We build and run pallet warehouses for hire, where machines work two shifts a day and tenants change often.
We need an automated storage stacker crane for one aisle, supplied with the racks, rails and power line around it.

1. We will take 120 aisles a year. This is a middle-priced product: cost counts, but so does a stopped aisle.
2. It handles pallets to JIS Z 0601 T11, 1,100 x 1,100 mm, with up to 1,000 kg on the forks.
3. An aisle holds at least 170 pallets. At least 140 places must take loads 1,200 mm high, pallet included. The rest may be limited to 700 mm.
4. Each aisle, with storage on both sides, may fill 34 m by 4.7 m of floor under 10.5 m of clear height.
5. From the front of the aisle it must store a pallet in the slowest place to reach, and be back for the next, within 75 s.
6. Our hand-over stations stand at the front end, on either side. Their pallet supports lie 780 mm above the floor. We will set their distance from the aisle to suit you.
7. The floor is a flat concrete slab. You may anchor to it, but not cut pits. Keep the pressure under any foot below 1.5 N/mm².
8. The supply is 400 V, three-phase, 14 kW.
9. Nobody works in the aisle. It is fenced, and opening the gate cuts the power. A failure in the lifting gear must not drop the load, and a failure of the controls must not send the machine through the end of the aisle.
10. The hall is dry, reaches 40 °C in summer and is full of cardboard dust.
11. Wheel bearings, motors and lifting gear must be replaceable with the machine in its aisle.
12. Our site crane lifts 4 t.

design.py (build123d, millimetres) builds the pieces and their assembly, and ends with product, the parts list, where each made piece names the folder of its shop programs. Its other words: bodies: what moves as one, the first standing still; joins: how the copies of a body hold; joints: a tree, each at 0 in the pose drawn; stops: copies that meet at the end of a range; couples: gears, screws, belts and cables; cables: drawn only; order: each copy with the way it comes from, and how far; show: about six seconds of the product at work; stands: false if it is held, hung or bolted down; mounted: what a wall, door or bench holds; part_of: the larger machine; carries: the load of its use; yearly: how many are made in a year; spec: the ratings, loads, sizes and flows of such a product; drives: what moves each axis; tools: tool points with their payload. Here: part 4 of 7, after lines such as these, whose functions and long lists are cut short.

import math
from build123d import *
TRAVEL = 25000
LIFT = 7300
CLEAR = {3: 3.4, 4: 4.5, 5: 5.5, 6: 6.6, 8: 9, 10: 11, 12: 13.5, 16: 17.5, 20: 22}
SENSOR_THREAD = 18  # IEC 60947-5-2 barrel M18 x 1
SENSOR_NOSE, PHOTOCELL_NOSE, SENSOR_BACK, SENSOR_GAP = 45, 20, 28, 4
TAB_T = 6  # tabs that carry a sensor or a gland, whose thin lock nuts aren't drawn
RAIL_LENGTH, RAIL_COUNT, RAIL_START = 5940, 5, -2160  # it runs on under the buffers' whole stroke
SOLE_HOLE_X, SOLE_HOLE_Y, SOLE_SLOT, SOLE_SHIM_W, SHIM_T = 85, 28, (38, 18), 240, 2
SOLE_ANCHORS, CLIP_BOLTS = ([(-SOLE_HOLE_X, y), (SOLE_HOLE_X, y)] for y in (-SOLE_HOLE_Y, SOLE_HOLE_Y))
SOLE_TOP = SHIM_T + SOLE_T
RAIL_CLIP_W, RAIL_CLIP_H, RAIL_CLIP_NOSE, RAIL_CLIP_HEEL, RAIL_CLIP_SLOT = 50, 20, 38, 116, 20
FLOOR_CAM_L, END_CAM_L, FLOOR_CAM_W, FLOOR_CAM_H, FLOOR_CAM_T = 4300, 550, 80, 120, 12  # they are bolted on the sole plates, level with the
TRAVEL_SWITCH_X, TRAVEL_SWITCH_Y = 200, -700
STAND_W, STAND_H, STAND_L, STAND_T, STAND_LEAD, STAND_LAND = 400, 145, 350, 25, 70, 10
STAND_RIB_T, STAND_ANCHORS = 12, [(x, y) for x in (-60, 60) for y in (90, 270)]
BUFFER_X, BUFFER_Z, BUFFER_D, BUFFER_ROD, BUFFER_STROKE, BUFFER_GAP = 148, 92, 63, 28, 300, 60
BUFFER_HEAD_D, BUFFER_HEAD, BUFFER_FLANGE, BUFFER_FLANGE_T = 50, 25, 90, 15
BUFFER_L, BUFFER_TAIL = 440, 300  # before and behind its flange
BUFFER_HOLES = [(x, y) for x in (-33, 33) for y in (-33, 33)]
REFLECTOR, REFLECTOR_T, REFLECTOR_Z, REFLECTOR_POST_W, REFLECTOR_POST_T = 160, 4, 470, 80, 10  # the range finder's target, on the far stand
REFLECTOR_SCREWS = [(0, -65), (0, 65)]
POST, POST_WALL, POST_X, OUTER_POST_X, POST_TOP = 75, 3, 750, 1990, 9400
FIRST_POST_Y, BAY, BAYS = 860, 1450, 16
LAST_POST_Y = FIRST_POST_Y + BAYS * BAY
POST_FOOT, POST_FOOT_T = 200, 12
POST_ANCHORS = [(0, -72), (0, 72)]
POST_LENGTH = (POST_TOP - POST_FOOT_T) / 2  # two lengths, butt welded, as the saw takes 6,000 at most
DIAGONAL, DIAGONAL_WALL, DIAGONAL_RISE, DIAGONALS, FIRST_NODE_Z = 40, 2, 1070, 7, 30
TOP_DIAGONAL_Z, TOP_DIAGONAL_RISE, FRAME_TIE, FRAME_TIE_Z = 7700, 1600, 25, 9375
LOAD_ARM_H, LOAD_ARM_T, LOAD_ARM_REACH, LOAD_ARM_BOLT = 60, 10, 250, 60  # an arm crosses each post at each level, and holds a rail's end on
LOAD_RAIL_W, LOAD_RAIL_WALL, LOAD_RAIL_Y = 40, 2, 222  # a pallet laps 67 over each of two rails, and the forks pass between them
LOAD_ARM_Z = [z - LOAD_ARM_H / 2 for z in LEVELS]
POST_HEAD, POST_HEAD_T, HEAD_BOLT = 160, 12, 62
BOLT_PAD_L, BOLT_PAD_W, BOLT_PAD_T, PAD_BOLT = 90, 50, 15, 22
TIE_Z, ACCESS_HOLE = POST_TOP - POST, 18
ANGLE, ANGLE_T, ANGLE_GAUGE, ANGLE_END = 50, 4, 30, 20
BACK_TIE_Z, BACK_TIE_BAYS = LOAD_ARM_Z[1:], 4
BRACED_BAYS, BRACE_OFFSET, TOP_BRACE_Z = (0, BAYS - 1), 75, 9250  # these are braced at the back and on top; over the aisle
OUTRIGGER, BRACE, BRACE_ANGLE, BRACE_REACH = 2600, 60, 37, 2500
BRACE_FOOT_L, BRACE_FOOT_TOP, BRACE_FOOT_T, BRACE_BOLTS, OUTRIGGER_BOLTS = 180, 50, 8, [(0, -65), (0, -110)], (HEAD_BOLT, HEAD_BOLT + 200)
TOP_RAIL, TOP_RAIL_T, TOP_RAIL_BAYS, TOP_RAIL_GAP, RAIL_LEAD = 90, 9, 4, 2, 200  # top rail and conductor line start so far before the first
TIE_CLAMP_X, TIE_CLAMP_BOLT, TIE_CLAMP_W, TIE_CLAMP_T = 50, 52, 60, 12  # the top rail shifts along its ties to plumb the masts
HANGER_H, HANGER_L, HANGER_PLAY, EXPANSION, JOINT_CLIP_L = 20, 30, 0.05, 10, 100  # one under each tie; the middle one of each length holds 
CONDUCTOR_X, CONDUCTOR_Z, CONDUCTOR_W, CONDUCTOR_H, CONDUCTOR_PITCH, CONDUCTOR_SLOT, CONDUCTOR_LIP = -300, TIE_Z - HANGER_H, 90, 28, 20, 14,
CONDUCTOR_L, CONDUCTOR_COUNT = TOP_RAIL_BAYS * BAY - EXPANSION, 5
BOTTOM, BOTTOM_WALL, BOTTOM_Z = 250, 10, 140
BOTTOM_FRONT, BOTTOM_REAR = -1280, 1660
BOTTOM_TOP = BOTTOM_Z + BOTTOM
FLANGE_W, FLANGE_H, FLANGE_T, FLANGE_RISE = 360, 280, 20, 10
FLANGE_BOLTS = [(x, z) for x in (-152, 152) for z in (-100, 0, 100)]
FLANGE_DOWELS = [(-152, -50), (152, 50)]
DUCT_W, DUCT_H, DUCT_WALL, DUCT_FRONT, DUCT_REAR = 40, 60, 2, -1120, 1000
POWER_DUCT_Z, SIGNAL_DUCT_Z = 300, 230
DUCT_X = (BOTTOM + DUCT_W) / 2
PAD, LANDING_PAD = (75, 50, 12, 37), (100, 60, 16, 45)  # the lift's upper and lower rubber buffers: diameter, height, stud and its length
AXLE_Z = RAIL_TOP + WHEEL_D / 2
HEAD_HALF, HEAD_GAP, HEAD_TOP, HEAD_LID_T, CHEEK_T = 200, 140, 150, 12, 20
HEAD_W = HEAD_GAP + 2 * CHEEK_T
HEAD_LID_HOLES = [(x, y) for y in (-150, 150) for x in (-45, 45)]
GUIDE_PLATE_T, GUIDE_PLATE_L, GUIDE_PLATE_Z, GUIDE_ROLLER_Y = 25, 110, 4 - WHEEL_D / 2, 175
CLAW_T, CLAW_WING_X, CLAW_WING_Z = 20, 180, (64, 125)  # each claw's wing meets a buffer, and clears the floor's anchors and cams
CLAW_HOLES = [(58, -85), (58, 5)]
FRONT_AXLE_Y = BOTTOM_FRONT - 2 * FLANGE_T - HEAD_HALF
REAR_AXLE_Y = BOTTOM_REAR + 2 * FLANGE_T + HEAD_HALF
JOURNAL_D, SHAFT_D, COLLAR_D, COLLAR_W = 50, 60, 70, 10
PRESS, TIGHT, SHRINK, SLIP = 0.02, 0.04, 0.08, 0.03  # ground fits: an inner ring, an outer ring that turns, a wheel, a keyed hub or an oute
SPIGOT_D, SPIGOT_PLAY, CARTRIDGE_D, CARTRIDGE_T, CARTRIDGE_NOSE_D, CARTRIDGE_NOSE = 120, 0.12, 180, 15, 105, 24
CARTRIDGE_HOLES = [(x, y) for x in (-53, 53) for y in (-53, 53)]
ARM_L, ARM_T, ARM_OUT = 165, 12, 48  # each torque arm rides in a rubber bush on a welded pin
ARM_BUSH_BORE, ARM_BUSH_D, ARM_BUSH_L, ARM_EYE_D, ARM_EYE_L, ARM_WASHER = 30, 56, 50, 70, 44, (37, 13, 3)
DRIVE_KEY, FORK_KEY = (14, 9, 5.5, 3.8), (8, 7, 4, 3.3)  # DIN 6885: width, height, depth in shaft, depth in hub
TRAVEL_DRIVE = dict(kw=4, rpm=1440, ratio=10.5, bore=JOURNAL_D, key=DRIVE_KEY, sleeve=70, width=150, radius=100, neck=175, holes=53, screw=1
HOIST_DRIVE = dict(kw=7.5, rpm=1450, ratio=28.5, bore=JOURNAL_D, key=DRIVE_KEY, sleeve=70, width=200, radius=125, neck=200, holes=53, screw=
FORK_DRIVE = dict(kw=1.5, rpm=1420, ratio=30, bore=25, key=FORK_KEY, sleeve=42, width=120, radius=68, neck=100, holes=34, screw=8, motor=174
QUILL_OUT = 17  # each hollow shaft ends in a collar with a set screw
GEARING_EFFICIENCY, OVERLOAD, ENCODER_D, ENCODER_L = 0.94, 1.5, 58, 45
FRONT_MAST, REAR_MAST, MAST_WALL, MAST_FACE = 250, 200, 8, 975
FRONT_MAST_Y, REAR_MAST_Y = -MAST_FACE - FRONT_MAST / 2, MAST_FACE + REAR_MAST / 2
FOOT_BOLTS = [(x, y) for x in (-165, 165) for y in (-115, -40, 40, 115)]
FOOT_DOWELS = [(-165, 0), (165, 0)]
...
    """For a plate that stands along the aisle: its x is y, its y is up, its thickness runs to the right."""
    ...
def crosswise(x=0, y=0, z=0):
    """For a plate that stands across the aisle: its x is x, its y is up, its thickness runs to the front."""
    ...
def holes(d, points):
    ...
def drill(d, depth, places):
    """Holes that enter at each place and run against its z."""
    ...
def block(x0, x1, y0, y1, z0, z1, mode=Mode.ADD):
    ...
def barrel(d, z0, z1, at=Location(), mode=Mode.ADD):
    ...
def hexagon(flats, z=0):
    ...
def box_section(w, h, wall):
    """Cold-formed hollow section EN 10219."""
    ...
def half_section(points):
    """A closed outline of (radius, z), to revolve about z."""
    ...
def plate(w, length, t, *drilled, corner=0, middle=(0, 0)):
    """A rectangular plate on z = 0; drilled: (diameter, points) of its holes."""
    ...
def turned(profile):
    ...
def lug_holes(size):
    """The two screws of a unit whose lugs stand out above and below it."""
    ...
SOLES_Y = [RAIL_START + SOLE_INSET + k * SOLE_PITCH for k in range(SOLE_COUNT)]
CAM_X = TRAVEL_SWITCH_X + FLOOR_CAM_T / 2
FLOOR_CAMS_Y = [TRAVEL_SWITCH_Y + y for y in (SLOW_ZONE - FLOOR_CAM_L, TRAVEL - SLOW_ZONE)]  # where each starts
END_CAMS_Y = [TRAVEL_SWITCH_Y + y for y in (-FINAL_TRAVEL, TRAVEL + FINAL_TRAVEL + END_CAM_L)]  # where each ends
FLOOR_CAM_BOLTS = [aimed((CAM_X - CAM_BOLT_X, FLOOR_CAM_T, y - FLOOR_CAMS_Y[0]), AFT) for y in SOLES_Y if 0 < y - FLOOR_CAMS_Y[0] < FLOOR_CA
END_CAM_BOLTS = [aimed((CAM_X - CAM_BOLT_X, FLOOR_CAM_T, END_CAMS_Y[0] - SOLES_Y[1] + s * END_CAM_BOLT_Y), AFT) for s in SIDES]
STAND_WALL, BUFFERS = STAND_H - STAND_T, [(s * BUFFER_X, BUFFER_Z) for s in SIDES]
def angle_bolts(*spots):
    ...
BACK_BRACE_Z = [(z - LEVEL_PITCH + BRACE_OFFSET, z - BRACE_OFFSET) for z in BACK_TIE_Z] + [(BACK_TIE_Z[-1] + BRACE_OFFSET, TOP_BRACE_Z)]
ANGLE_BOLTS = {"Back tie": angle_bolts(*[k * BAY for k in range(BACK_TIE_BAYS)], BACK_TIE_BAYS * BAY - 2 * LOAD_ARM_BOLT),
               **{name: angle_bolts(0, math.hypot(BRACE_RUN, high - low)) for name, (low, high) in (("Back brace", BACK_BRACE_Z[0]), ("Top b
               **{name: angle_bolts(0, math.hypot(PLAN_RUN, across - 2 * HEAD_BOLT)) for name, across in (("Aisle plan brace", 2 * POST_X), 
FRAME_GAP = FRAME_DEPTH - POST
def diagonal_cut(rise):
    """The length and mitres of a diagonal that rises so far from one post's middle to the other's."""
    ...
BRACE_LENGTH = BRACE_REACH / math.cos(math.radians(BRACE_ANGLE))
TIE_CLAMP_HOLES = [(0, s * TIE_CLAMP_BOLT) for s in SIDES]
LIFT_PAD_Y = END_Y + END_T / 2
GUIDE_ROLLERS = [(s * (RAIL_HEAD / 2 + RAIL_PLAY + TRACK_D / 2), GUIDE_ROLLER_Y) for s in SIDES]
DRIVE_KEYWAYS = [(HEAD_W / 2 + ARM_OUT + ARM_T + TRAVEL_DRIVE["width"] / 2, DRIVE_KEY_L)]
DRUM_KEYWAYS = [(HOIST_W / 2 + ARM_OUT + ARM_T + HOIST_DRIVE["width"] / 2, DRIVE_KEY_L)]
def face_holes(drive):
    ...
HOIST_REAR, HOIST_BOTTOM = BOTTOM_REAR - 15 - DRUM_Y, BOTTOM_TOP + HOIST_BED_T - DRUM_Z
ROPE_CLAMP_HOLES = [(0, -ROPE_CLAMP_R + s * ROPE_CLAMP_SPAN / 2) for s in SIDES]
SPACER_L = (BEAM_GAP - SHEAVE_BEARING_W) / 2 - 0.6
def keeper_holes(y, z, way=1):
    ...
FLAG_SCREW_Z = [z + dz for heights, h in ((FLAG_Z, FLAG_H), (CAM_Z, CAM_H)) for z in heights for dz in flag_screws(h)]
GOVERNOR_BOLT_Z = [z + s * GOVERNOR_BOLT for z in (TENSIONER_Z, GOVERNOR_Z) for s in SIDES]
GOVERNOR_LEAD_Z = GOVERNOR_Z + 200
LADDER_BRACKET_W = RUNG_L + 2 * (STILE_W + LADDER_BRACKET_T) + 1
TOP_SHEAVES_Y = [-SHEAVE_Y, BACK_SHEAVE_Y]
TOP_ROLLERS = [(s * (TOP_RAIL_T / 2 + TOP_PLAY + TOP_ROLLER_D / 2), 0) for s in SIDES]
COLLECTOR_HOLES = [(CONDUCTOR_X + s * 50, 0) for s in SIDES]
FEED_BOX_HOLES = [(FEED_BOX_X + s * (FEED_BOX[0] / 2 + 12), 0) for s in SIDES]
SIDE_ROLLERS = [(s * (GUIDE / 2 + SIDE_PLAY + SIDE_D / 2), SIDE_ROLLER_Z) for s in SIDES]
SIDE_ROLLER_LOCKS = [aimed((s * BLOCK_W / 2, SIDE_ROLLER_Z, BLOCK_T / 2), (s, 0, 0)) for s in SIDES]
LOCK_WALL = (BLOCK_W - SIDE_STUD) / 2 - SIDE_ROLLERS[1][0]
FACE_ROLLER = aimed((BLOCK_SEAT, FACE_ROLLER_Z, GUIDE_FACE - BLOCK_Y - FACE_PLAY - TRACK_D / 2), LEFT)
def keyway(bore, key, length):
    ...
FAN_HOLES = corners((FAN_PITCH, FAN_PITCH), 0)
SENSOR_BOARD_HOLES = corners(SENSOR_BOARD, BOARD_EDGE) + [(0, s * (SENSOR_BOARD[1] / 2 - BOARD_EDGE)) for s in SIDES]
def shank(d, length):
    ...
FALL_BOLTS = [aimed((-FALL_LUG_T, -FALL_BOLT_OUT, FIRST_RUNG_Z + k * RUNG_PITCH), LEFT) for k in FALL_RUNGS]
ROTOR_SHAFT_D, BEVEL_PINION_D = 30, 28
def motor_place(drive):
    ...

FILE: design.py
def make_gear_case(drive):
    r, w, neck = drive["radius"], drive["width"], drive["neck"]
    with BuildPart() as case:
        block(-r, neck - 14, -r, r, 0, w)
        fillet(case.edges().filter_by(Axis.Z), 0.35 * r)
        barrel(min(0.85 * drive["motor"], w + 10), -20, 0, motor_place(drive))
        barrel(drive["sleeve"] + 30, w, w + 6)
        barrel(20, w, w + 7, flat(0.6 * r, 0.6 * r))  # oil plug
        barrel(2 * r - 22, 2 * drive["screw"] + 4, w - 12, mode=Mode.SUBTRACT)
        barrel(drive["sleeve"] + 0.2, 0, w + 6, mode=Mode.SUBTRACT)
        drill(ROTOR_SHAFT_D + 0.2, neck - r + 20, [motor_place(drive)])
        drill(drive["screw"], 2 * drive["screw"], [aimed((x, y, 0), DOWN) for x, y in face_holes(drive)])
    return case.part


def quill_screw(drive, out=0):
    side = -1 if drive is FORK_DRIVE else 1
    return aimed((0, side * (drive["bore"] / 2 + out), drive["width"] + QUILL_OUT - 5.5), (0, side, 0))


def make_hollow_shaft(drive):
    """With its bevel wheel, whose teeth aren't drawn."""
    r, crown, end = drive["radius"], (drive["width"] - BEVEL_PINION_D) / 2 - 0.5, drive["width"] + QUILL_OUT
    with BuildPart() as shaft:
        barrel(drive["sleeve"], 0, end)
        barrel(2 * r - 30, crown - 0.1 * drive["width"], crown)
        barrel(drive["bore"], 0, end, mode=Mode.SUBTRACT)
        keyway(drive["bore"], drive["key"], end)
        drill(6, 12, [quill_screw(drive, 10)])
    return shaft.part


def terminal_entry(drive, end):
    """Where a cable enters the motor's terminal box: end -1 toward the gearing, 1 toward the fan."""
    return 0, drive["motor"] / 2 + 22, drive["stator"] / 2 + end * (drive["box"] / 2 + 14)


def encoder_entry(drive):
    return 0, ENCODER_D / 2 + 10, drive["stator"] + drive["cowl"] + ENCODER_L / 2


def make_stator(drive):
    d, length, box = drive["motor"], drive["stator"], drive["box"]
    with BuildPart() as stator:
        with BuildSketch(Plane.XY.offset(20)):
            Circle(0.44 * d)
            with PolarLocations(0.46 * d, 24, 7.5):
                Rectangle(0.08 * d - 0.2, 4)  # cooling fins
        extrude(amount=length - 20)
        barrel(0.85 * d, 0, 20)
        block(-box / 2, box / 2, 0.35 * d, d / 2 + 48, (length - box) / 2, (length + box) / 2)
        barrel(26, terminal_entry(drive, -1)[2], terminal_entry(drive, 1)[2], flat(0, terminal_entry(drive, 1)[1]))
        barrel(0.42 * d + 1, 25, length - 20, mode=Mode.SUBTRACT)
        barrel(ROTOR_SHAFT_D + 0.2, 0, length, mode=Mode.SUBTRACT)
    return stator.part


def make_rotor(drive):
    """Bevel pinion, rotor pack, brake disc, fan and the encoder's stub on one shaft."""
    d, length, end = drive["motor"], drive["stator"], drive["stator"] + drive["cowl"]
    tooth_tip = drive["radius"] - drive["neck"] - 42
    with BuildPart() as rotor:
        barrel(BEVEL_PINION_D, tooth_tip, 0)
        barrel(ROTOR_SHAFT_D, tooth_tip + 40, end - 8)
        barrel(0.42 * d, 40, length - 35)
        barrel(0.52 * d, length + 0.3, length + 10)
        with Locations((0, 0, end - 25)):
            with PolarLocations(0.21 * d, 7):
                Box(0.36 * d, 3, 28)
        barrel(12, end - 8, end + 25)
    return rotor.part


def make_brake(drive):
    d, length = drive["motor"], drive["stator"]
    with BuildPart() as brake:
        barrel(0.68 * d, length, length + 0.45 * drive["cowl"])
        barrel(0.52 * d + 2, length, length + 10.3, mode=Mode.SUBTRACT)
        barrel(ROTOR_SHAFT_D + 6, length, length + drive["cowl"], mode=Mode.SUBTRACT)
    return brake.part


def make_cowl(drive):
    d, length, end = drive["motor"], drive["stator"], drive["stator"] + drive["cowl"]
    with BuildPart() as cowl:
        revolve(half_section([(d / 2, length), (d / 2, end - 8), (d / 2 - 8, end), (7, end), (7, end - 1.5), (d / 2 - 8.6, end - 1.5), (d / 2 - 1.5, end - 8.6), (d / 2 - 1.5, length)]), Axis.Z)
        with BuildSketch(Plane.XY.offset(end)):
            with PolarLocations(0.31 * d, 18):
                SlotOverall(0.2 * d, 7)  # air grille
        extrude(amount=-1.5, mode=Mode.SUBTRACT)
    return cowl.part


def make_encoder(drive):
    end = drive["stator"] + drive["cowl"]
    with BuildPart() as encoder:
        barrel(ENCODER_D, end, end + ENCODER_L)
        barrel(16, -20, 0, aimed(encoder_entry(drive), AFT))  # keyed M12 socket
        barrel(12.2, end, end + 27, mode=Mode.SUBTRACT)
    return encoder.part


# ======================================================================== bought: electrics

CONDUCTOR_FLOOR, LIP_X = 10, CONDUCTOR_W / 2 + 5
POLES_X = [(k - 1.5) * CONDUCTOR_PITCH for k in range(4)]


def make_conductor_rail():
    with BuildPart() as rail:
        block(-CONDUCTOR_W / 2, CONDUCTOR_W / 2, 0, CONDUCTOR_L, -CONDUCTOR_H, 0)
        block(-LIP_X, LIP_X, 0, CONDUCTOR_L, -CONDUCTOR_LIP, 0)
        for x in POLES_X:
            block(x - CONDUCTOR_SLOT / 2, x + CONDUCTOR_SLOT / 2, 0, CONDUCTOR_L, -CONDUCTOR_H, -CONDUCTOR_FLOOR, Mode.SUBTRACT)
    return rail.part


def conductor_clip(length, play):
    """A bridge with two barbed legs, which catch under the conductor rail's lips."""
    x, z = LIP_X + play, -CONDUCTOR_LIP - play
    half = [(x - 6, 0), (x - 6, HANGER_H - 3), (x, HANGER_H - 3), (x, z), (LIP_X - 0.8, z), (x + 1, z - 4), (x + 2, z - 4), (x + 2, HANGER_H)]
    with BuildSketch(Plane.XZ) as section:
        Polygon(*half, *[(-x, z) for x, z in half[::-1]], align=None)
    extrude(section.sketch, length / 2, both=True)


def make_hanger(play):
    with BuildPart() as hanger:
        conductor_clip(HANGER_L, play)
        drill(8, HANGER_H - 2, [flat(z=HANGER_H)])
    return hanger.part


def make_expansion_joint():
    with BuildPart() as joint:
        conductor_clip(JOINT_CLIP_L, HANGER_PLAY)
    return joint.part


def make_collector():
    """Four sprung arms with carbon shoes."""
    top = CONDUCTOR_Z - CONDUCTOR_FLOOR - COLLECTOR_ARM_Z - COLLECTOR_ARM_T
    with BuildPart() as collector:
        block(-62, 62, -18, 18, 0, 8)
        block(-38, 38, -18, 18, 8, 55)
        with BuildSketch(*[Plane.YZ.offset(x - 4) for x in POLES_X]):
            Polygon((-12, 50), (8, 50), (110, top - 24), (140, top - 18), (140, top), (60, top), (60, top - 18), (88, top - 24), align=None)
        extrude(amount=8, dir=RIGHT)
        drill(CLEAR[8], 8, [flat(x - CONDUCTOR_X, 0, 8) for x, _ in COLLECTOR_HOLES])
    return collector.part


def make_feed_box():
    w, length, h = FEED_BOX
    with BuildPart() as box:
        block(-w / 2, w / 2, -length / 2, length / 2, 0, h)
        fillet(box.edges().filter_by(Axis.Z), 8)
        block(-w / 2 - 24, w / 2 + 24, -15, 15, 0, 5)
        drill(CLEAR[8], 5, [flat(x - FEED_BOX_X, 0, 5) for x, _ in FEED_BOX_HOLES])
    return box.part


def make_sensor(nose):
    """A threaded barrel that looks toward -z; its plug is at the back."""
    with BuildPart() as sensor:
        revolve(shank(SENSOR_THREAD, nose), Axis.Z)
        extrude(hexagon(24), 4)
        barrel(16, 4, 16)
        barrel(12, 16, SENSOR_BACK)
    return sensor.part


def make_end_switch():
    """It looks up from its inner end; its lead leaves by the outer one."""
    w, length, h = END_SWITCH
    with BuildPart() as switch:
        add(plate(w, length, h, (CLEAR[3], END_SWITCH_HOLES), corner=2, middle=(0, length / 2)))
        drill(6, h - END_SWITCH_SEAT, [flat(x, y, h) for x, y in END_SWITCH_HOLES])
    return switch.part


def make_cell_reflector():
    with BuildPart() as reflector:
        barrel(46, 0, 7)
        revolve(shank(5, 8), Axis.Z)
    return reflector.part


def optical_unit(height):
    with BuildPart() as unit:
        block(-28, 28, -45, 45, 0, height)
        fillet(unit.edges().filter_by(Axis.Y).group_by(Axis.Z)[-1], 6)
        block(-60, 60, -18, 18, 0, 8)
        barrel(40, 0, 5, aimed((0, 45, height - 30), AFT))  # lens
        drill(CLEAR[10], 8, [flat(x, 0, 8) for x, _ in HEAD_LID_HOLES[:2]])
    return unit.part


def make_range_finder():
    return optical_unit(80)


def make_optical_modem():
    return optical_unit(150)


def make_gland(thread, bore):
    with BuildPart() as gland:
        extrude(hexagon(1.15 * thread), 0.25 * thread)
        revolve(half_section([(0, -8), (thread / 2, -8), (thread / 2, 0.3 * thread), (0.56 * thread, 0.3 * thread), (0.56 * thread, 0.8 * thread), (0.42 * thread, thread), (0, thread)]), Axis.Z)
        barrel(bore, -8, thread, mode=Mode.SUBTRACT)
    return gland.part


def make_grommet(wall, hole=GROMMET_HOLE, bore=GROMMET_BORE):
    r, lip = hole / 2, hole / 2 + min(2.5, (hole - bore) / 3)
    return turned([(bore / 2, 3), (lip, 3), (lip, 0), (r, 0), (r, -wall), (lip, -wall), (lip, -wall - 3), (bore / 2, -wall - 3)])


def snap_in_frame(w, h, deep):
    """A rim, and a body with two barbs that snaps into a cut-out w x h."""
    add(plate(w + 10, h + 10, 2, corner=8))
    with Locations((0, 0, -deep)):
        add(plate(w, h, deep, corner=4))
    block(-w / 4, w / 4, -h / 2 - 0.6, h / 2 + 0.6, -SHEET_T - 3, -SHEET_T - 0.05)


def make_cover_grip():
    w, h, deep = GRIP
    with BuildPart() as grip:
        snap_in_frame(*GRIP)
        with Locations((0, 0, 1.5 - deep)):
            add(plate(w - 3, h - 3, deep + 1, corner=2.5), mode=Mode.SUBTRACT)
    return grip.part


def make_air_grille():
    w, h, deep = GRILLE
    with BuildPart() as grille:
        snap_in_frame(*GRILLE)
        with Locations((0, 0, -deep)):
            add(plate(w - 3, h - 3, deep + 2, corner=2.5), mode=Mode.SUBTRACT)
        with Locations((0, 0, 1 - deep / 2)):
            with GridLocations(0, h / (LOUVRES + 1), 1, LOUVRES):
                Box(w - 2, 18, 2, rotation=(-40, 0, 0))
    return grille.part


def make_duct_bush():
    with BuildPart() as bush:
        extrude(box_section(DUCT_W, DUCT_H, DUCT_WALL + 1.5), 3)
        extrude(box_section(DUCT_W - 2 * DUCT_WALL, DUCT_H - 2 * DUCT_WALL, 1.5), -12)
    return bush.part


def make_conduit_bush():
    r = CONDUIT_D / 2 - CONDUIT_WALL
    return turned([(r - 1.5, 1.5), (r, 3), (CONDUIT_D / 2, 3), (CONDUIT_D / 2, 0), (r, 0), (r, -12), (r - 1.5, -12)])


def lugged_body(size):
    """A unit's body, 5 clear of the plate, with its two lugs."""
    w, h, depth = size
    block(-w / 2, w / 2, -h / 2, h / 2, LUG_RISE, depth)
    for s in SIDES:
        block(-w / 2, w / 2, s * (h / 2 - 4), s * (h / 2 + 2 * LUG_OUT), 0, LUG_RISE + 1)
    drill(CLEAR[5], LUG_RISE + 1, [flat(x, y, LUG_RISE + 1) for x, y in lug_holes(size)])


def make_inverter(size):
    w, h, depth = size
    with BuildPart() as inverter:
        lugged_body(size)
        with Locations((0, 0, 30)):
            with GridLocations(w / 9, 0, 8, 1):
                Box(w / 14, h, 36, mode=Mode.SUBTRACT)  # heat sink
        block(-30, 30, h / 2 - 70, h / 2 - 15, depth, depth + 6)  # keypad
    return inverter.part


def make_braking_resistor():
    with BuildPart() as resistor:
        lugged_body(RESISTOR)
    return resistor.part


def make_din_rail():
    half = [(13.5, 0), (13.5, DIN_H - 1), (DIN_W / 2, DIN_H - 1), (DIN_W / 2, DIN_H), (12.5, DIN_H), (12.5, 1)]
    with BuildPart() as rail:
        with BuildSketch(Plane.YZ):
            Polygon(*half, *[(-y, z) for y, z in half[::-1]], align=None)
        extrude(amount=DIN_L / 2, both=True)
        drill(CLEAR[5], 1, [flat(s * DIN_SCREW, 0, 1) for s in SIDES])
    return rail.part


def make_rail_device(name):
    """A housing with terminal shoulders above and below, and two catches for the rail."""
    w, h, depth = DEVICES[name][:3]
    half = [(DIN_W / 2 + 0.05, DIN_H), (DIN_W / 2 + 0.05, DIN_H - 1.05), (DIN_W / 2 - 0.6, DIN_H - 1.05), (DIN_W / 2 + 0.4, 3), (DIN_W / 2 + 1.5, 3), (DIN_W / 2 + 1.5, DIN_H),
            (h / 2, DIN_H), (h / 2, DIN_H + 0.7 * depth), (0.3 * h, DIN_H + 0.7 * depth), (0.3 * h, DIN_H + depth)]
    with BuildPart() as device:
        with BuildSketch(Plane.YZ):
            Polygon(*half, *[(-y, z) for y, z in half[::-1]], align=None)
        extrude(amount=w / 2, both=True)
        count = min(int(w // 14), 12)
        drill(6, 5, [flat((k + 0.5) * w / count - w / 2, s * 0.4 * h, DIN_H + 0.7 * depth) for k in range(count) for s in SIDES])  # terminal screws
    return device.part

def make_display():
    w, h = DISPLAY
    with BuildPart() as display:
        with BuildSketch():
            RectangleRounded(w, h, 6)
            holes(CLEAR[5], DISPLAY_SCREWS)
        extrude(amount=DISPLAY_T)
        block(DISPLAY_RIM - w / 2 + 1, w / 2 - DISPLAY_RIM - 1, DISPLAY_RIM - h / 2 + 1, h / 2 - DISPLAY_RIM - 1, -45, 0)
        block(30 - w / 2, w / 2 - 30, 25 - h / 2, h / 2 - 25, DISPLAY_T - 1, DISPLAY_T, Mode.SUBTRACT)
    return display.part


PANEL_THREAD, PANEL_NECK, CONTACTS_DEEP = 22, 14, 55


def panel_head(profile):
    return turned([(0, -PANEL_NECK), (PANEL_THREAD / 2, -PANEL_NECK), (PANEL_THREAD / 2, 0), *profile])


def make_stop_button():
    return panel_head([(15, 0), (15, 11), (9, 11), (9, 20), (20, 20), (20, 30), (14, 37), (0, 39)])


def make_signal_lamp():
    return panel_head([(14.5, 0), (14.5, 5), (12, 12), (0, 14)])


def make_isolator_handle():
    with BuildPart() as handle:
        barrel(PANEL_THREAD, -PANEL_NECK, 0)
        block(-32, 32, -32, 32, 0, 6)
        barrel(38, 6, 14)
        block(-6, 6, -22, 22, 14, 32)
    return handle.part


def make_contact_block(size):
    """Ring nut and contacts, screwed on from behind the panel."""
    with BuildPart() as contacts:
        barrel(29, -PANEL_NECK - 2, -SHEET_T)
        block(-size / 2, size / 2, -size / 2, size / 2, -CONTACTS_DEEP, -PANEL_NECK - 2)
        drill(PANEL_THREAD, PANEL_NECK, [flat(z=-SHEET_T)])
    return contacts.part


def make_fan():
    with BuildPart() as fan:
        with BuildSketch():
            RectangleRounded(FAN, FAN, 6)
            holes(FAN_BORE, [(0, 0)])
            holes(CLEAR[4], FAN_HOLES)
        extrude(amount=FAN_H)
        barrel(60, 4, FAN_H)
        with Locations((0, 0, FAN_H - 2.5)):
            with PolarLocations(43.5, 3):
                Box(30, 6, 5)
        with Locations((0, 0, 17)):
            with PolarLocations(41, 5):
                Box(28, 26, 2, rotation=(35, 0, 0))
    return fan.part


JUNCTION_H = JUNCTION[2] - JUNCTION_LID_T
ENTRY_X = {lead: (k - (len(LEADS) - 1) / 2) * ENTRY_PITCH for k, lead in enumerate(LEADS)}
BOARD_SEAT, BOARD_POSTS = JUNCTION_WALL + STANDOFF_H, [(x, JUNCTION_BOARD_Y + y) for x, y in SENSOR_BOARD_HOLES]
TRAILING_ENTRY, GLAND_BOSS = aimed((TRAILING_ENTRY_X, JUNCTION[1] / 2, ENTRY_OUT), AFT), 8


def make_junction_box():
    w, h, _ = JUNCTION
    with BuildPart() as box:
        block(-w / 2, w / 2, -h / 2, h / 2, 0, JUNCTION_H)
        block(JUNCTION_WALL - w / 2, w / 2 - JUNCTION_WALL, JUNCTION_WALL - h / 2, h / 2 - JUNCTION_WALL, JUNCTION_WALL, JUNCTION_H, Mode.SUBTRACT)
        for x, y in JUNCTION_LID_SCREWS:
            barrel(13, JUNCTION_WALL, JUNCTION_H, flat(x, y))
        for x, y in BOARD_POSTS:
            barrel(7, JUNCTION_WALL, BOARD_SEAT, flat(x, y))
        barrel(BIG_GLAND + 12, -GLAND_BOSS, 0, TRAILING_ENTRY)
        block(-110, 110, *JUNCTION_TERMINALS, JUNCTION_WALL, ENTRY_OUT + 24)  # terminals for the trailing cable's cores
        drill(4, 14, [flat(x, y, JUNCTION_H) for x, y in JUNCTION_LID_SCREWS])
        drill(3, 9, [flat(x, y, BOARD_SEAT) for x, y in BOARD_POSTS])
        drill(CLEAR[5], JUNCTION_WALL, [flat(x, y, JUNCTION_WALL) for x, y in JUNCTION_SCREWS])
        drill(7, JUNCTION_WALL, [aimed((x, -h / 2, ENTRY_OUT), FORE) for x in ENTRY_X.values()])  # sealing membranes
        drill(11, JUNCTION_WALL, [aimed((ENTRY_X["MOTOR"], -h / 2, ENTRY_OUT), FORE)])
        drill(BIG_GLAND, GLAND_BOSS, [TRAILING_ENTRY])
    return box.part


def make_junction_lid():
    return plate(*JUNCTION[:2], JUNCTION_LID_T, (CLEAR[4], JUNCTION_LID_SCREWS), corner=3)


# ======================================================================== where each copy stands

def each(parents, *places):
    """Every place in every parent's frame, parent by parent."""
    return [parent * place for parent in parents for place in places]


def points_at(points, z=0, flip=False):
    return [Location((x, y, z), (180 * flip, 0, 0)) for x, y in points]


BOTH_ENDS = [flat(), flat(turn=180)]  # what is drawn at the front, and its twin turned about the crane's middle
AT = {}

# ---- the aisle
SOLES = [flat(0, y) for y in SOLES_Y]
STRIKE = HEAD_HALF + CHEEK_T + CLAW_T + BUFFER_GAP + BUFFER_L
STANDS = [flat(0, FRONT_AXLE_Y - STRIKE, 0, 180), flat(0, REAR_AXLE_Y + TRAVEL + STRIKE)]
RACKS = [flat(0, FIRST_POST_Y), flat(0, LAST_POST_Y, 0, 180)]  # the left rack is the right one, turned end for end
FRAMES, BAY_PLACES = (each(RACKS, *[flat(0, k * BAY) for k in range(count)]) for count in (BAYS + 1, BAYS))
OUTRIGGERS = each(RACKS, flat(POST_X), flat(POST_X, BAYS * BAY, 0, 180))  # on the aisle's four corner posts; their y points into the rack
FRAMES_Y, OUTRIGGERS_Y = [FIRST_POST_Y + k * BAY for k in range(BAYS + 1)], [FIRST_POST_Y - OUTRIGGER, LAST_POST_Y + OUTRIGGER]


def spanning(a, b, out):
    """An angle with its first hole on a, running toward b, whose drilled leg lies on faces that look toward out."""
    way = (Vector(b) - Vector(a)).normalized()
    return aimed(a, way, Vector(out).cross(way)) * Pos(-ANGLE_GAUGE, 0, 0)


def diagonal_place(z, rise, way):
    """A diagonal that leaves a post's middle at height z: outward (1) from the aisle's post, or inward (-1) from the outer one."""
    angle = math.radians(diagonal_cut(rise)[1][0])
    face = (POST_X + OUTER_POST_X - way * FRAME_GAP) / 2
    return aimed((face, 0, z + POST / 2 * math.tan(angle)), (way * math.cos(angle), 0, math.sin(angle)), (-way * math.sin(angle), 0, math.cos(angle)))


def arm_places(face, out, frames, heights):
    """Load arms on one face of these frames; those of the last frame point forward."""
    return each(RACKS, *[aimed((face, k * BAY, z), out, FORE if k == BAYS else AFT) for k in frames for z in heights])


NODES_Z = [FIRST_NODE_Z + k * DIAGONAL_RISE for k in range(DIAGONALS + 1)]
AT["Sole shim"], AT["Sole plate"] = SOLES, each(SOLES, flat(z=SHIM_T))
AT["Floor rail"] = [crosswise(0, RAIL_START + (k + 1) * RAIL_LENGTH, SOLE_TOP) for k in range(RAIL_COUNT)]
AT["Floor anchor"] = each(SOLES, *points_at(SOLE_ANCHORS, SOLE_TOP))
AT["Rail clip"] = each(each(SOLES, flat(0, SOLE_HOLE_Y, SOLE_TOP)), *BOTH_ENDS)
AT["Clip bolt"] = each(SOLES, *points_at(CLIP_BOLTS, SOLE_TOP + RAIL_CLIP_H))
AT["Floor cam"] = [aimed((CAM_X, y, SOLE_TOP), AFT, LEFT) for y in FLOOR_CAMS_Y]
AT["End cam"] = [crosswise(-CAM_X, y, SOLE_TOP) for y in END_CAMS_Y]
AT["Cam bolt"] = each(AT["Floor cam"], *FLOOR_CAM_BOLTS) + each(AT["End cam"], *END_CAM_BOLTS)
AT["Buffer base"] = STANDS
AT["Buffer post"] = each(STANDS, crosswise(0, STAND_T))
AT["Buffer rib"] = each(STANDS, *[aimed((s * (STAND_W - STAND_RIB_T) / 2, STAND_T, STAND_H - STAND_WALL / 2), AFT) for s in SIDES])
AT["Buffer back"] = each(STANDS, lengthwise(-STAND_W / 2, STAND_L - STAND_RIB_T / 2, STAND_H - STAND_WALL / 2))
AT["Stand anchor"] = each(STANDS, *points_at(STAND_ANCHORS, STAND_T))
AT["Hydraulic buffer"] = each(STANDS, *[crosswise(x, 0, z) for x, z in BUFFERS])
AT["Buffer bolt"] = each(AT["Hydraulic buffer"], *points_at(BUFFER_HOLES, BUFFER_FLANGE_T))
AT["Reflector post"] = [STANDS[1] * crosswise(0, STAND_T + REFLECTOR_POST_T, REFLECTOR_Z)]
AT["Reflector"] = each(AT["Reflector post"], flat(z=REFLECTOR_POST_T))
AT["Reflector screw"] = each(AT["Reflector"], *points_at(REFLECTOR_SCREWS, REFLECTOR_T))

# ---- the racks' frames
POSTS_X, AISLE_FACE, BACK_FACE = (POST_X, OUTER_POST_X), POST_X - POST / 2, OUTER_POST_X + POST / 2
BRACE_ENDS = [[((bay + side) * BAY, z) for side, z in zip((n % 2, 1 - n % 2), heights)] for n, heights in enumerate(BACK_BRACE_Z) for bay in BRACED_BAYS]  # they zigzag up the back
AT["Post foot"] = each(FRAMES, *[flat(x) for x in POSTS_X])
AT["Post anchor"] = each(AT["Post foot"], *points_at(POST_ANCHORS, POST_FOOT_T))
AT["Post"] = each(AT["Post foot"], flat(z=POST_FOOT_T), flat(z=POST_FOOT_T + POST_LENGTH))
AT["Post head"] = each(AT["Post foot"], flat(z=POST_TOP))
AT["Diagonal"] = each(FRAMES, *[diagonal_place(z, DIAGONAL_RISE, (-1) ** k) for k, z in enumerate(NODES_Z[:-1])])
AT["Top diagonal"] = each(FRAMES, diagonal_place(TOP_DIAGONAL_Z, TOP_DIAGONAL_RISE, -1))
AT["Frame tie"] = each(FRAMES, lengthwise(POST_X + POST / 2, 0, FRAME_TIE_Z))
for plain, tapped, frames in (("Load arm", "Back arm", range(1, BAYS)), ("End arm", "Back end arm", (0, BAYS))):
    AT[plain] = arm_places(AISLE_FACE, LEFT, frames, LOAD_ARM_Z) + arm_places(BACK_FACE, RIGHT, frames, LOAD_ARM_Z[:1])
    AT[tapped] = arm_places(BACK_FACE, RIGHT, frames, BACK_TIE_Z)
AT["Load rail"] = each(BAY_PLACES, *[lengthwise(AISLE_FACE, y, z) for y in (LOAD_RAIL_Y, BAY - LOAD_RAIL_Y) for z in LOAD_ARM_Z])
AT["Bolt pad"] = each(RACKS, *[lengthwise(BACK_FACE, y, z) for ends in BRACE_ENDS for y, z in ends])

# ---- stringers, ties and braces
TOP_MEMBER_Z, ANGLE_X, PLAN_Z = TIE_Z + POST / 2, BACK_FACE + BOLT_PAD_T, POST_TOP + POST_HEAD_T
AT["Stringer"] = each(BAY_PLACES, *[aimed((x, POST / 2, TOP_MEMBER_Z), AFT, LEFT) for x in POSTS_X])
AT["Cross tie"], AT["Outrigger tie"] = ([lengthwise(POST / 2 - POST_X, y, TOP_MEMBER_Z) for y in places] for places in (FRAMES_Y, OUTRIGGERS_Y))
AT["Back tie"] = each(BAY_PLACES[::BACK_TIE_BAYS], *[spanning((BACK_FACE + LOAD_ARM_T, LOAD_ARM_BOLT, z), (BACK_FACE + LOAD_ARM_T, BAY, z), RIGHT) for z in BACK_TIE_Z])
BACK_BRACES = [spanning((ANGLE_X, y0 + math.copysign(PAD_BOLT, y1 - y0), z0), (ANGLE_X, y1 - math.copysign(PAD_BOLT, y1 - y0), z1), RIGHT) for (y0, z0), (y1, z1) in BRACE_ENDS]
AT["Back brace"], AT["Top back brace"] = each(RACKS, *BACK_BRACES[:-len(BRACED_BAYS)]), each(RACKS, *BACK_BRACES[-len(BRACED_BAYS):])
AT["Aisle plan brace"] = [spanning(((-1) ** k * (POST_X - HEAD_BOLT), y + HEAD_BOLT, PLAN_Z), ((-1) ** k * (HEAD_BOLT - POST_X), y + BAY - HEAD_BOLT, PLAN_Z), UP) for k, y in enumerate(FRAMES_Y[:-1])]
AT["Rack plan brace"] = each(RACKS, *[spanning((POST_X + HEAD_BOLT, bay * BAY + HEAD_BOLT, PLAN_Z), (OUTER_POST_X - HEAD_BOLT, (bay + 1) * BAY - HEAD_BOLT, PLAN_Z), UP) for bay in BRACED_BAYS])
AT["Angle bolt"] = [bolt for name, places in ANGLE_BOLTS.items() for bolt in each(AT[name], *places)]

# ---- outriggers, top rail and conductor line
BRACE_COS, BRACE_SIN = math.cos(math.radians(BRACE_ANGLE)), math.sin(math.radians(BRACE_ANGLE))
BRACE_Z = TIE_Z - BRACE_LENGTH * BRACE_SIN
AT["Outrigger strut"] = each(OUTRIGGERS, crosswise(0, -POST / 2, TOP_MEMBER_Z))
AT["Outrigger brace"] = each(OUTRIGGERS, aimed((0, -POST / 2 - BOLT_PAD_T - BRACE_FOOT_T, BRACE_Z), (0, -BRACE_COS, BRACE_SIN), (0, BRACE_SIN, BRACE_COS)))
AT["Outrigger cleat"] = each(RACKS, *[flat(POST_X, y - FIRST_POST_Y, POST_TOP, 180) for y in OUTRIGGERS_Y])
AT["Brace pad"] = each(OUTRIGGERS, crosswise(0, -POST / 2, BRACE_Z))
AT["Brace foot"] = each(AT["Brace pad"], flat(z=BOLT_PAD_T))
AT["Brace bolt"] = each(AT["Brace foot"], *points_at(BRACE_BOLTS, BRACE_FOOT_T))
UNDER_HEAD = POST_TOP - POST_WALL
AT["Stringer screw"] = each(BAY_PLACES, *points_at([(x, y) for x in POSTS_X for y in (HEAD_BOLT, BAY - HEAD_BOLT)], UNDER_HEAD, True))
AT["Tie screw"] = each(FRAMES, *points_at([(POST_X - HEAD_BOLT, 0)], UNDER_HEAD, True))
AT["Outrigger screw"] = each(OUTRIGGERS, *points_at([(0, -HEAD_BOLT)], UNDER_HEAD, True)) + each(AT["Outrigger cleat"], *points_at([(x, 0) for x in OUTRIGGER_BOLTS], -POST_WALL, True))
AT["Top rail lead"], AT["Top rail"], AT["Top rail end"] = ([aimed((-TOP_RAIL_T / 2, y, TIE_Z), AFT) for y in starts] for starts in (OUTRIGGERS_Y[:1], FRAMES_Y[:-1:TOP_RAIL_BAYS], FRAMES_Y[-1:]))
AT["Tie clamp"] = [flat(TIE_CLAMP_X, y, POST_TOP) for y in sorted(FRAMES_Y[::2] + OUTRIGGERS_Y)]
AT["Tie clamp bolt"] = each(AT["Tie clamp"], *points_at(TIE_CLAMP_HOLES, -POST - TOP_RAIL_T, True))
HANGER_ARMS_Y = [FIRST_POST_Y - OUTRIGGER / 2, LAST_POST_Y + OUTRIGGER / 2]
CONDUCTORS_Y = [OUTRIGGERS_Y[0] - RAIL_LEAD + k * (CONDUCTOR_L + EXPANSION) for k in range(CONDUCTOR_COUNT)]
HANGERS_Y = [sorted(y for y in FRAMES_Y + OUTRIGGERS_Y + HANGER_ARMS_Y if 0 < y - start < CONDUCTOR_L) for start in CONDUCTORS_Y]
AT["Conductor rail"] = [flat(CONDUCTOR_X, y, CONDUCTOR_Z) for y in CONDUCTORS_Y]
AT["Fixed hanger"] = [flat(CONDUCTOR_X, places[len(places) // 2], CONDUCTOR_Z) for places in HANGERS_Y]
AT["Sliding hanger"] = [flat(CONDUCTOR_X, y, CONDUCTOR_Z) for places in HANGERS_Y for k, y in enumerate(places) if k != len(places) // 2]
AT["Hanger arm"] = [lengthwise(CONDUCTOR_X, y - ANGLE_GAUGE, TIE_Z) for y in HANGER_ARMS_Y]
AT["Hanger screw"], AT["Hanger arm bolt"] = [flat(CONDUCTOR_X, y, TIE_Z + POST_WALL) for y in FRAMES_Y + OUTRIGGERS_Y], each(AT["Hanger arm"], *angle_bolts(0))
AT["Expansion joint"] = each(AT["Conductor rail"][1:], flat(0, -EXPANSION / 2))
AISLE = list(AT)  # all of this stands still

# ---- bottom frame, wheel heads and travel drive
HEADS = [flat(0, FRONT_AXLE_Y, AXLE_Z, 180), flat(0, REAR_AXLE_Y, AXLE_Z)]  # their y points outward
MASTS = [flat(0, FRONT_MAST_Y), flat(0, REAR_MAST_Y, 0, 180)]  # their y points to the carriage
WHEELS = [aimed((0, y, AXLE_Z), LEFT, UP) for y in (FRONT_AXLE_Y, REAR_AXLE_Y)]
DRUM = lengthwise(0, DRUM_Y, DRUM_Z)
CARTRIDGES = each(HEADS, *[aimed((s * HEAD_W / 2, 0, 0), (s, 0, 0)) for s in SIDES]) + [aimed((s * HOIST_W / 2, DRUM_Y, DRUM_Z), (s, 0, 0)) for s in SIDES]
CROSS_SHAFTS = [aimed((0, 0, PINION_Z), way, UP) for way in (FORE, AFT)]
DRIVES = {"Travel": (TRAVEL_DRIVE, WHEELS[1] * flat(z=HEAD_W / 2 + ARM_OUT + ARM_T)), "Hoist": (HOIST_DRIVE, DRUM * flat(z=HOIST_W / 2 + ARM_OUT + ARM_T)), "Fork": (FORK_DRIVE, aimed((0, FORK_DRIVE_Y, PINION_Z), AFT))}
AT["Bottom beam"] = [crosswise(0, BOTTOM_REAR, BOTTOM_Z + BOTTOM / 2)]
AT["Beam flange"] = each(HEADS, crosswise(0, -HEAD_HALF - FLANGE_T, FLANGE_RISE))
AT["Head flange"] = each(HEADS, crosswise(0, -HEAD_HALF, FLANGE_RISE))
AT["Flange bolt"] = each(AT["Head flange"], *points_at(FLANGE_BOLTS, 0, True))
AT["Flange dowel"] = each(AT["Head flange"], *points_at(FLANGE_DOWELS, 2))
AT["Mast seat"] = each(MASTS, flat(z=BOTTOM_TOP))
AT["Cable duct"] = [crosswise(s * DUCT_X, DUCT_REAR, z) for s in SIDES for z in (SIGNAL_DUCT_Z, POWER_DUCT_Z)]
AT["Duct bush"] = each(AT["Cable duct"], Rot(180, 0, 0), flat(z=DUCT_REAR - DUCT_FRONT))
TRAVEL_SWITCH_Z = SOLE_TOP + FLOOR_CAM_H + SENSOR_GAP + SENSOR_NOSE
AT["Travel switch tab"] = [flat(s * BOTTOM / 2, TRAVEL_SWITCH_Y, TRAVEL_SWITCH_Z - TAB_T, -90 * s) for s in SIDES]
AT["Wheel cheek"] = each(HEADS, lengthwise(-HEAD_W / 2), lengthwise(HEAD_GAP / 2))
AT["Head lid"] = each(HEADS, flat(z=HEAD_TOP))
AT["Strike plate"] = each(HEADS, crosswise(0, HEAD_HALF + CHEEK_T))
AT["Guide plate"] = each(HEADS, flat(z=GUIDE_PLATE_Z))
AT["Rail roller"] = each(AT["Guide plate"], *points_at(GUIDE_ROLLERS, 0, True))
AT["Claw"] = each(HEADS, crosswise(0, HEAD_HALF + CHEEK_T + CLAW_T), aimed((0, HEAD_HALF + CHEEK_T, 0), AFT, LEFT))
AT["Claw bolt"] = each(HEADS, *[aimed((s * x, HEAD_HALF + CHEEK_T + CLAW_T, z), AFT) for s in SIDES for x, z in CLAW_HOLES])
AT["Wheel"] = WHEELS
AT["Idler shaft"], AT["Drive shaft"] = WHEELS[:1], WHEELS[1:]
AT["Bearing cartridge"] = AT["Bearing inner ring"] = AT["Bearing outer ring"] = CARTRIDGES
AT["Cartridge bolt"] = each(CARTRIDGES, *points_at(CARTRIDGE_HOLES, CARTRIDGE_T))
AT["Shaft seal"] = each([CARTRIDGES[k] for k in (2, 5)], aimed((0, 0, CARTRIDGE_NOSE), DOWN))
AT["End cap"] = each([CARTRIDGES[k] for k in (0, 1, 3, 4)], flat(z=CARTRIDGE_NOSE))
AT["Drive key"] = [shaft * flat(JOURNAL_D / 2 - DRIVE_KEY[2], 0, ways[0][0]) for shaft, ways in ((WHEELS[1], DRIVE_KEYWAYS), (DRUM, DRUM_KEYWAYS))]
for name, (drive, face) in DRIVES.items():
    AT[f"{name} gear case"] = [face]
    AT[f"{name} hollow shaft"] = [face * flat(turn=-90 * (drive is FORK_DRIVE))]
    for part in ("stator", "rotor", "brake", "cowl", "encoder"):
        AT[f"{name} {part}"] = [face * motor_place(drive)]
AT["Quill screw"] = [AT[f"{name} hollow shaft"][0] * quill_screw(drive, 10) for name, (drive, _) in DRIVES.items()]
AT["Torque arm"] = [DRIVES[name][1] * flat(z=-ARM_T, turn=90) for name in ("Travel", "Hoist")]
AT["Fork torque arm"] = [DRIVES["Fork"][1] * flat(z=-ARM_T, turn=180)]
ARMS = AT["Torque arm"] + AT["Fork torque arm"]
AT["Torque post"] = each(ARMS, flat(ARM_L, 0, -ARM_OUT))
AT["Arm eye"] = AT["Arm bush"] = each(ARMS, flat(ARM_L, 0, ARM_T / 2))
AT["Arm washer"] = each(AT["Arm bush"], flat(z=ARM_BUSH_L / 2))
AT["Post bolt"] = each(AT["Arm washer"], flat(z=ARM_WASHER[2]))
AT["Arm bolt"] = each(AT["Torque arm"], *points_at(face_holes(TRAVEL_DRIVE), 0, True))
AT["Fork arm bolt"] = each(AT["Fork torque arm"], *points_at(face_holes(FORK_DRIVE), 0, True))
AT["Optical modem"], AT["Range finder"] = ([HEADS[1] * flat(0, y, HEAD_TOP + HEAD_LID_T)] for _, y in HEAD_LID_HOLES[::2])
AT["Instrument bolt"] = each(HEADS[1:], *points_at(HEAD_LID_HOLES, HEAD_TOP + HEAD_LID_T + 8))

# ---- hoist and sheaves
AT["Hoist bed"] = [flat(0, DRUM_Y, BOTTOM_TOP)]
AT["Hoist cheek"] = each([DRUM], flat(z=-HOIST_W / 2), flat(z=HOIST_GAP / 2))
AT["Hoist tie"] = [DRUM * flat(*HOIST_TIE_AT, -HOIST_GAP / 2)]
AT["Drum guard"] = [crosswise(0, DRUM_Y + DRUM_GUARD_T / 2, DRUM_Z + s * (-HOIST_BOTTOM - DRUM_GUARD_H / 2)) for s in SIDES]
AT["Drum shell"] = AT["Drum shaft"] = [DRUM]
AT["Drum flange"] = each([DRUM], flat(z=-DRUM_L / 2 - DISC_T), flat(z=DRUM_L / 2))
AT["Rope clamp"] = [DRUM * flat(0, -ROPE_CLAMP_R, DRUM_L / 2 + DISC_T)]
AT["Rope clamp bolt"] = each([DRUM], *points_at(ROPE_CLAMP_HOLES, DRUM_L / 2 + DISC_T + ROPE_CLAMP_T))
SHEAVES = [lengthwise(0, y, TOP_SHEAVE_Z) for y in TOP_SHEAVES_Y] + [lengthwise(0, s * SHEAVE_Y, LOW_SHEAVE_Z) * flat(turn=180) for s in SIDES]
AT["Sheave"] = AT["Sheave inner ring"] = AT["Sheave outer ring"] = AT["Sheave pin"] = SHEAVES
AT["Sheave circlip"] = each(SHEAVES, flat(z=SHEAVE_BEARING_W / 2 + 0.05))
AT["Sheave spacer"] = each(SHEAVES, flat(z=-SHEAVE_BEARING_W / 2 - SPACER_L), flat(z=SHEAVE_BEARING_W / 2))
AT["Keeper"] = each(SHEAVES, flat(z=BEAM_W / 2))
AT["Keeper bolt"] = each(AT["Keeper"], *points_at(keeper_holes(0, 0), KEEPER_T))
GUARD_R = (SHEAVE_D + GUARD_D) / 2 + GUARD_GAP
AT["Rope guard"] = each(BOTH_ENDS, *[lengthwise(0, -SHEAVE_Y, LOW_SHEAVE_Z) * flat(turn=-angle) * flat(0, -GUARD_R) for angle in GUARD_ANGLES])

# ---- masts, ladder and trough
SPLICE_Z = MAST_Z + MAST_LENGTH
STOP_LUG_Z = UPRIGHT_TOP + LIFT + STOP_GAP + PAD[1]
AT["Lower front mast"], AT["Upper front mast"] = [MASTS[0] * flat(z=MAST_Z)], [MASTS[0] * flat(z=SPLICE_Z)]
AT["Rear mast"] = each(MASTS[1:], flat(z=MAST_Z), flat(z=SPLICE_Z))
AT["Guide rail"] = each(BOTH_ENDS, *[flat(0, -GUIDE_FACE - GUIDE / 2, z) for z in (MAST_Z + GUIDE_END, SPLICE_Z)])
AT["Mast foot"] = each(MASTS, aimed((0, 0, MAST_Z), DOWN))
AT["Mast bolt"] = each(MASTS, *points_at(FOOT_BOLTS, MAST_Z))
AT["Mast dowel"] = each(MASTS, *points_at(FOOT_DOWELS, MAST_Z - 45))
AT["Mast gusset"] = [mast * end * crosswise(w / 2, s * GUSSET_Y + GUSSET_T / 2, MAST_Z) for mast, w in zip(MASTS, (FRONT_MAST, REAR_MAST)) for end in BOTH_ENDS for s in SIDES]
CAPS = [flat(0, y, MAST_TOP) for y in (FRONT_MAST_Y, REAR_CAP_Y)]
AT["Mast cap"] = CAPS + each(CAPS, aimed((0, 0, 2 * CAP_T), DOWN))
AT["Cap bolt"], AT["Cap nut"] = each(CAPS, *points_at(CAP_BOLTS, 2 * CAP_T)), each(CAPS, *points_at(CAP_BOLTS, 0, True))
AT["Stop lug"] = each(BOTH_ENDS, flat(STOP_LUG_X, -STOP_LUG_Y, STOP_LUG_Z))
AT["Landing buffer"], AT["Lift buffer"] = [flat(0, s * LIFT_PAD_Y, BOTTOM_TOP) for s in SIDES], each(AT["Stop lug"], Rot(180, 0, 0))
AT["Final cam"] = [lengthwise(REAR_MAST / 2, FINAL_CAM_Y, FINAL_SWITCH_Z + lift + s * FINAL_CAM[1] / 2) for s, lift in zip(SIDES, FINAL_LIFT)]
AT["Level flag"], AT["Limit cam"] = ([lengthwise(FRONT_MAST / 2, FLAG_SCREW_Y, z) for z in heights] for heights in (FLAG_Z, CAM_Z))
AT["Flag screw"] = [lengthwise(FRONT_MAST / 2 + FLAG_T, FLAG_SCREW_Y, z) for z in FLAG_SCREW_Z]
AT["Tension pulley"], AT["Governor"] = ([aimed((-FRONT_MAST / 2, GOVERNOR_Y, z), LEFT, FORE)] for z in (TENSIONER_Z, GOVERNOR_Z))
AT["Governor bolt"] = [aimed((-FRONT_MAST / 2 - GOVERNOR_T, GOVERNOR_Y, z), LEFT) for z in GOVERNOR_BOLT_Z]
AT["Grommet"] = [crosswise(0, -MAST_FACE - FRONT_MAST, FEED_Z), aimed((-FRONT_MAST / 2, FRONT_MAST_Y, GOVERNOR_LEAD_Z), LEFT), aimed((-BEAM_W / 2, FEED_HOLE_Y, FEED_HOLE_Z), LEFT)]
AT["Lower stile"], AT["Upper stile"] = ([flat(s * (RUNG_L + STILE_W) / 2, LADDER_Y, z, 90 + 90 * s) for s in SIDES] for z, _ in (LOWER_LADDER, UPPER_LADDER))
RUNG_Z = [FIRST_RUNG_Z + k * RUNG_PITCH for k in range(RUNG_COUNT)]
AT["Rung"] = [lengthwise(-RUNG_L / 2, LADDER_Y, z) for z in RUNG_Z]
AT["Fall lug"] = [lengthwise(0, LADDER_Y, RUNG_Z[k]) for k in FALL_RUNGS]
AT["Fall rail"] = [flat(0, LADDER_Y)]
AT["Fall bolt"] = each(AT["Fall rail"], *FALL_BOLTS)
AT["Ladder bracket"] = [flat(0, -MAST_FACE - FRONT_MAST, z, 180) for z in LADDER_BRACKET_Z]
AT["Ladder bolt"] = [aimed((s * LADDER_BRACKET_W / 2, LADDER_Y, z), (s, 0, 0)) for z in LADDER_BRACKET_Z for s in SIDES]

AT["Stile sleeve"] = [aimed((s * (RUNG_L / 2 + STILE_W - LADDER_WALL), LADDER_Y, z), (-s, 0, 0)) for z in LADDER_BRACKET_Z for s in SIDES]
AT["Ladder nut"] = each(AT["Stile sleeve"], flat(z=STILE_SLEEVE_L))
AT["Trough stay"] = [lengthwise(STAY_FROM, STAY_Y, z) for z in STAY_Z]
AT["Cable trough"] = [flat(TROUGH_X, STAY_Y - STAY / 2, TROUGH_Z, 180)]
AT["Trough lid"] = [flat(TROUGH_X, TROUGH_Y, TROUGH_TOP)]
AT["Resistor plate"] = [aimed((-REAR_MAST / 2, REAR_MAST_Y, RESISTOR_Z), LEFT, FORE)]
AT["Braking resistor"] = each(AT["Resistor plate"], flat(z=RESISTOR_PLATE_T))
AT["Resistor screw"] = each(AT["Braking resistor"], *points_at(lug_holes(RESISTOR), LUG_RISE + 1))
AT["Conduit"] = [flat(CONDUIT_X + (CONDUIT_HOLE - CONDUIT_D) / 2, STAY_Y, TROUGH_Z)]  # welded against one side of its holes
AT["Conduit bush"] = each(AT["Conduit"], Rot(180, 0, 0), flat(z=TROUGH_TOP - TROUGH_Z))

# ---- top beam
AT["Left beam web"], AT["Right beam web"] = [lengthwise(-BEAM_W / 2, 0, BEAM_Z)], [lengthwise(BEAM_GAP / 2, 0, BEAM_Z)]
AT["Beam deck"] = [flat(z=BEAM_TOP - BEAM_FLANGE_T)]
AT["Front soffit"] = AT["Main soffit"] = [flat(z=BEAM_Z)]
AT["Anchor pad"] = [flat(0, FALL_Y, BEAM_Z - ANCHOR_PAD_T)]
AT["Rope socket"], AT["Socket nut"] = [aimed((0, FALL_Y, SOCKET_Z), DOWN)], [flat(0, FALL_Y, SOCKET_Z)]
AT["Beam end plate"] = [crosswise(0, y, BEAM_TOP) for y in (BEAM_FRONT, BEAM_REAR + END_PLATE_T)]
AT["Roller bridge"] = [flat(0, y, BEAM_TOP) for y in BRIDGE_Y]
AT["Top roller"] = each(AT["Roller bridge"], *points_at(TOP_ROLLERS, BRIDGE_T))
AT["Collector arm"] = [flat(0, COLLECTOR_Y, COLLECTOR_ARM_Z)]
AT["Collector"] = each(AT["Collector arm"], flat(CONDUCTOR_X, 0, COLLECTOR_ARM_T))
AT["Collector bolt"] = each(AT["Collector arm"], *points_at(COLLECTOR_HOLES, COLLECTOR_ARM_T + 8))
AT["Feed box"] = each(AT["Collector arm"], aimed((FEED_BOX_X, 0, 0), DOWN))
AT["Feed box bolt"] = each(AT["Collector arm"], *points_at(FEED_BOX_HOLES, -5, True))
AT["Bond lug"] = ([aimed((BOTTOM / 2, *at), RIGHT, way) for at, way in zip(BEAM_BONDS, (FORE, AFT))]
                  + [aimed((FRONT_MAST / 2, *MAST_BOND), RIGHT, DOWN), aimed((-BEAM_W / 2, *TOP_BOND), LEFT, FORE)])
AT["Bond screw"] = each(AT["Bond lug"], flat(z=EARTH_LUG_T))

# ---- carriage
FORKS = [flat(0, s * FORK_Y) for s in SIDES]
SHOES = each(FORKS, *[flat(s * BEARER_X) for s in SIDES])
AT["Carriage end"] = each(BOTH_ENDS, crosswise(0, -END_Y))
AT["Carriage rib"] = each(BOTH_ENDS, lengthwise(-BEAM_W / 2), lengthwise(BEAM_GAP / 2))
AT["Carriage strut"] = each(BOTH_ENDS, crosswise((BEAM_W - BEAM_WEB_T) / 2, STRUT_L / 2, RIB_Z + STRUT_H / 2))
AT["Carriage cross"] = each(BOTH_ENDS, lengthwise(-CROSS_L / 2, -END_BACK - CROSS_D / 2, CROSS_TOP - CROSS_H / 2))
AT["Bearer"] = each(BOTH_ENDS, crosswise(BEARER_X, END_Y, BEARER_TOP - BEARER_H / 2))
AT["Fork seat"] = each(SHOES, flat(z=BEARER_TOP))
AT["Buffer foot"] = [flat(0, s * LIFT_PAD_Y, NOTCH_Z - END_T) for s in SIDES]
AT["Cable tray"] = [crosswise(JUNCTION_X, END_Y, TRAY_Z)]
AT["Block shim"] = each(BOTH_ENDS, *[crosswise(0, -END_BACK, z) * flat(turn=turn) for z, turn in zip(BLOCK_Z, (0, 180))])
AT["Roller block"] = each(AT["Block shim"], flat(z=SHIM_T))
AT["Face roller"], AT["Side roller"] = each(AT["Roller block"], FACE_ROLLER), each(AT["Roller block"], *points_at(SIDE_ROLLERS, BLOCK_T))
AT["Roller lock screw"] = each(each(AT["Roller block"], *SIDE_ROLLER_LOCKS), flat(z=LOCK_SCREW_L - LOCK_WALL - PRESS / 2))
AT["Block bolt"] = each(AT["Block shim"], *points_at(BLOCK_SCREWS, -END_T, True))
SAFETY_GEARS = each(BOTH_ENDS, crosswise(0, -END_BACK, SAFETY_Z))
AT["Front safety gear"], AT["Rear safety gear"] = SAFETY_GEARS[:1], SAFETY_GEARS[1:]
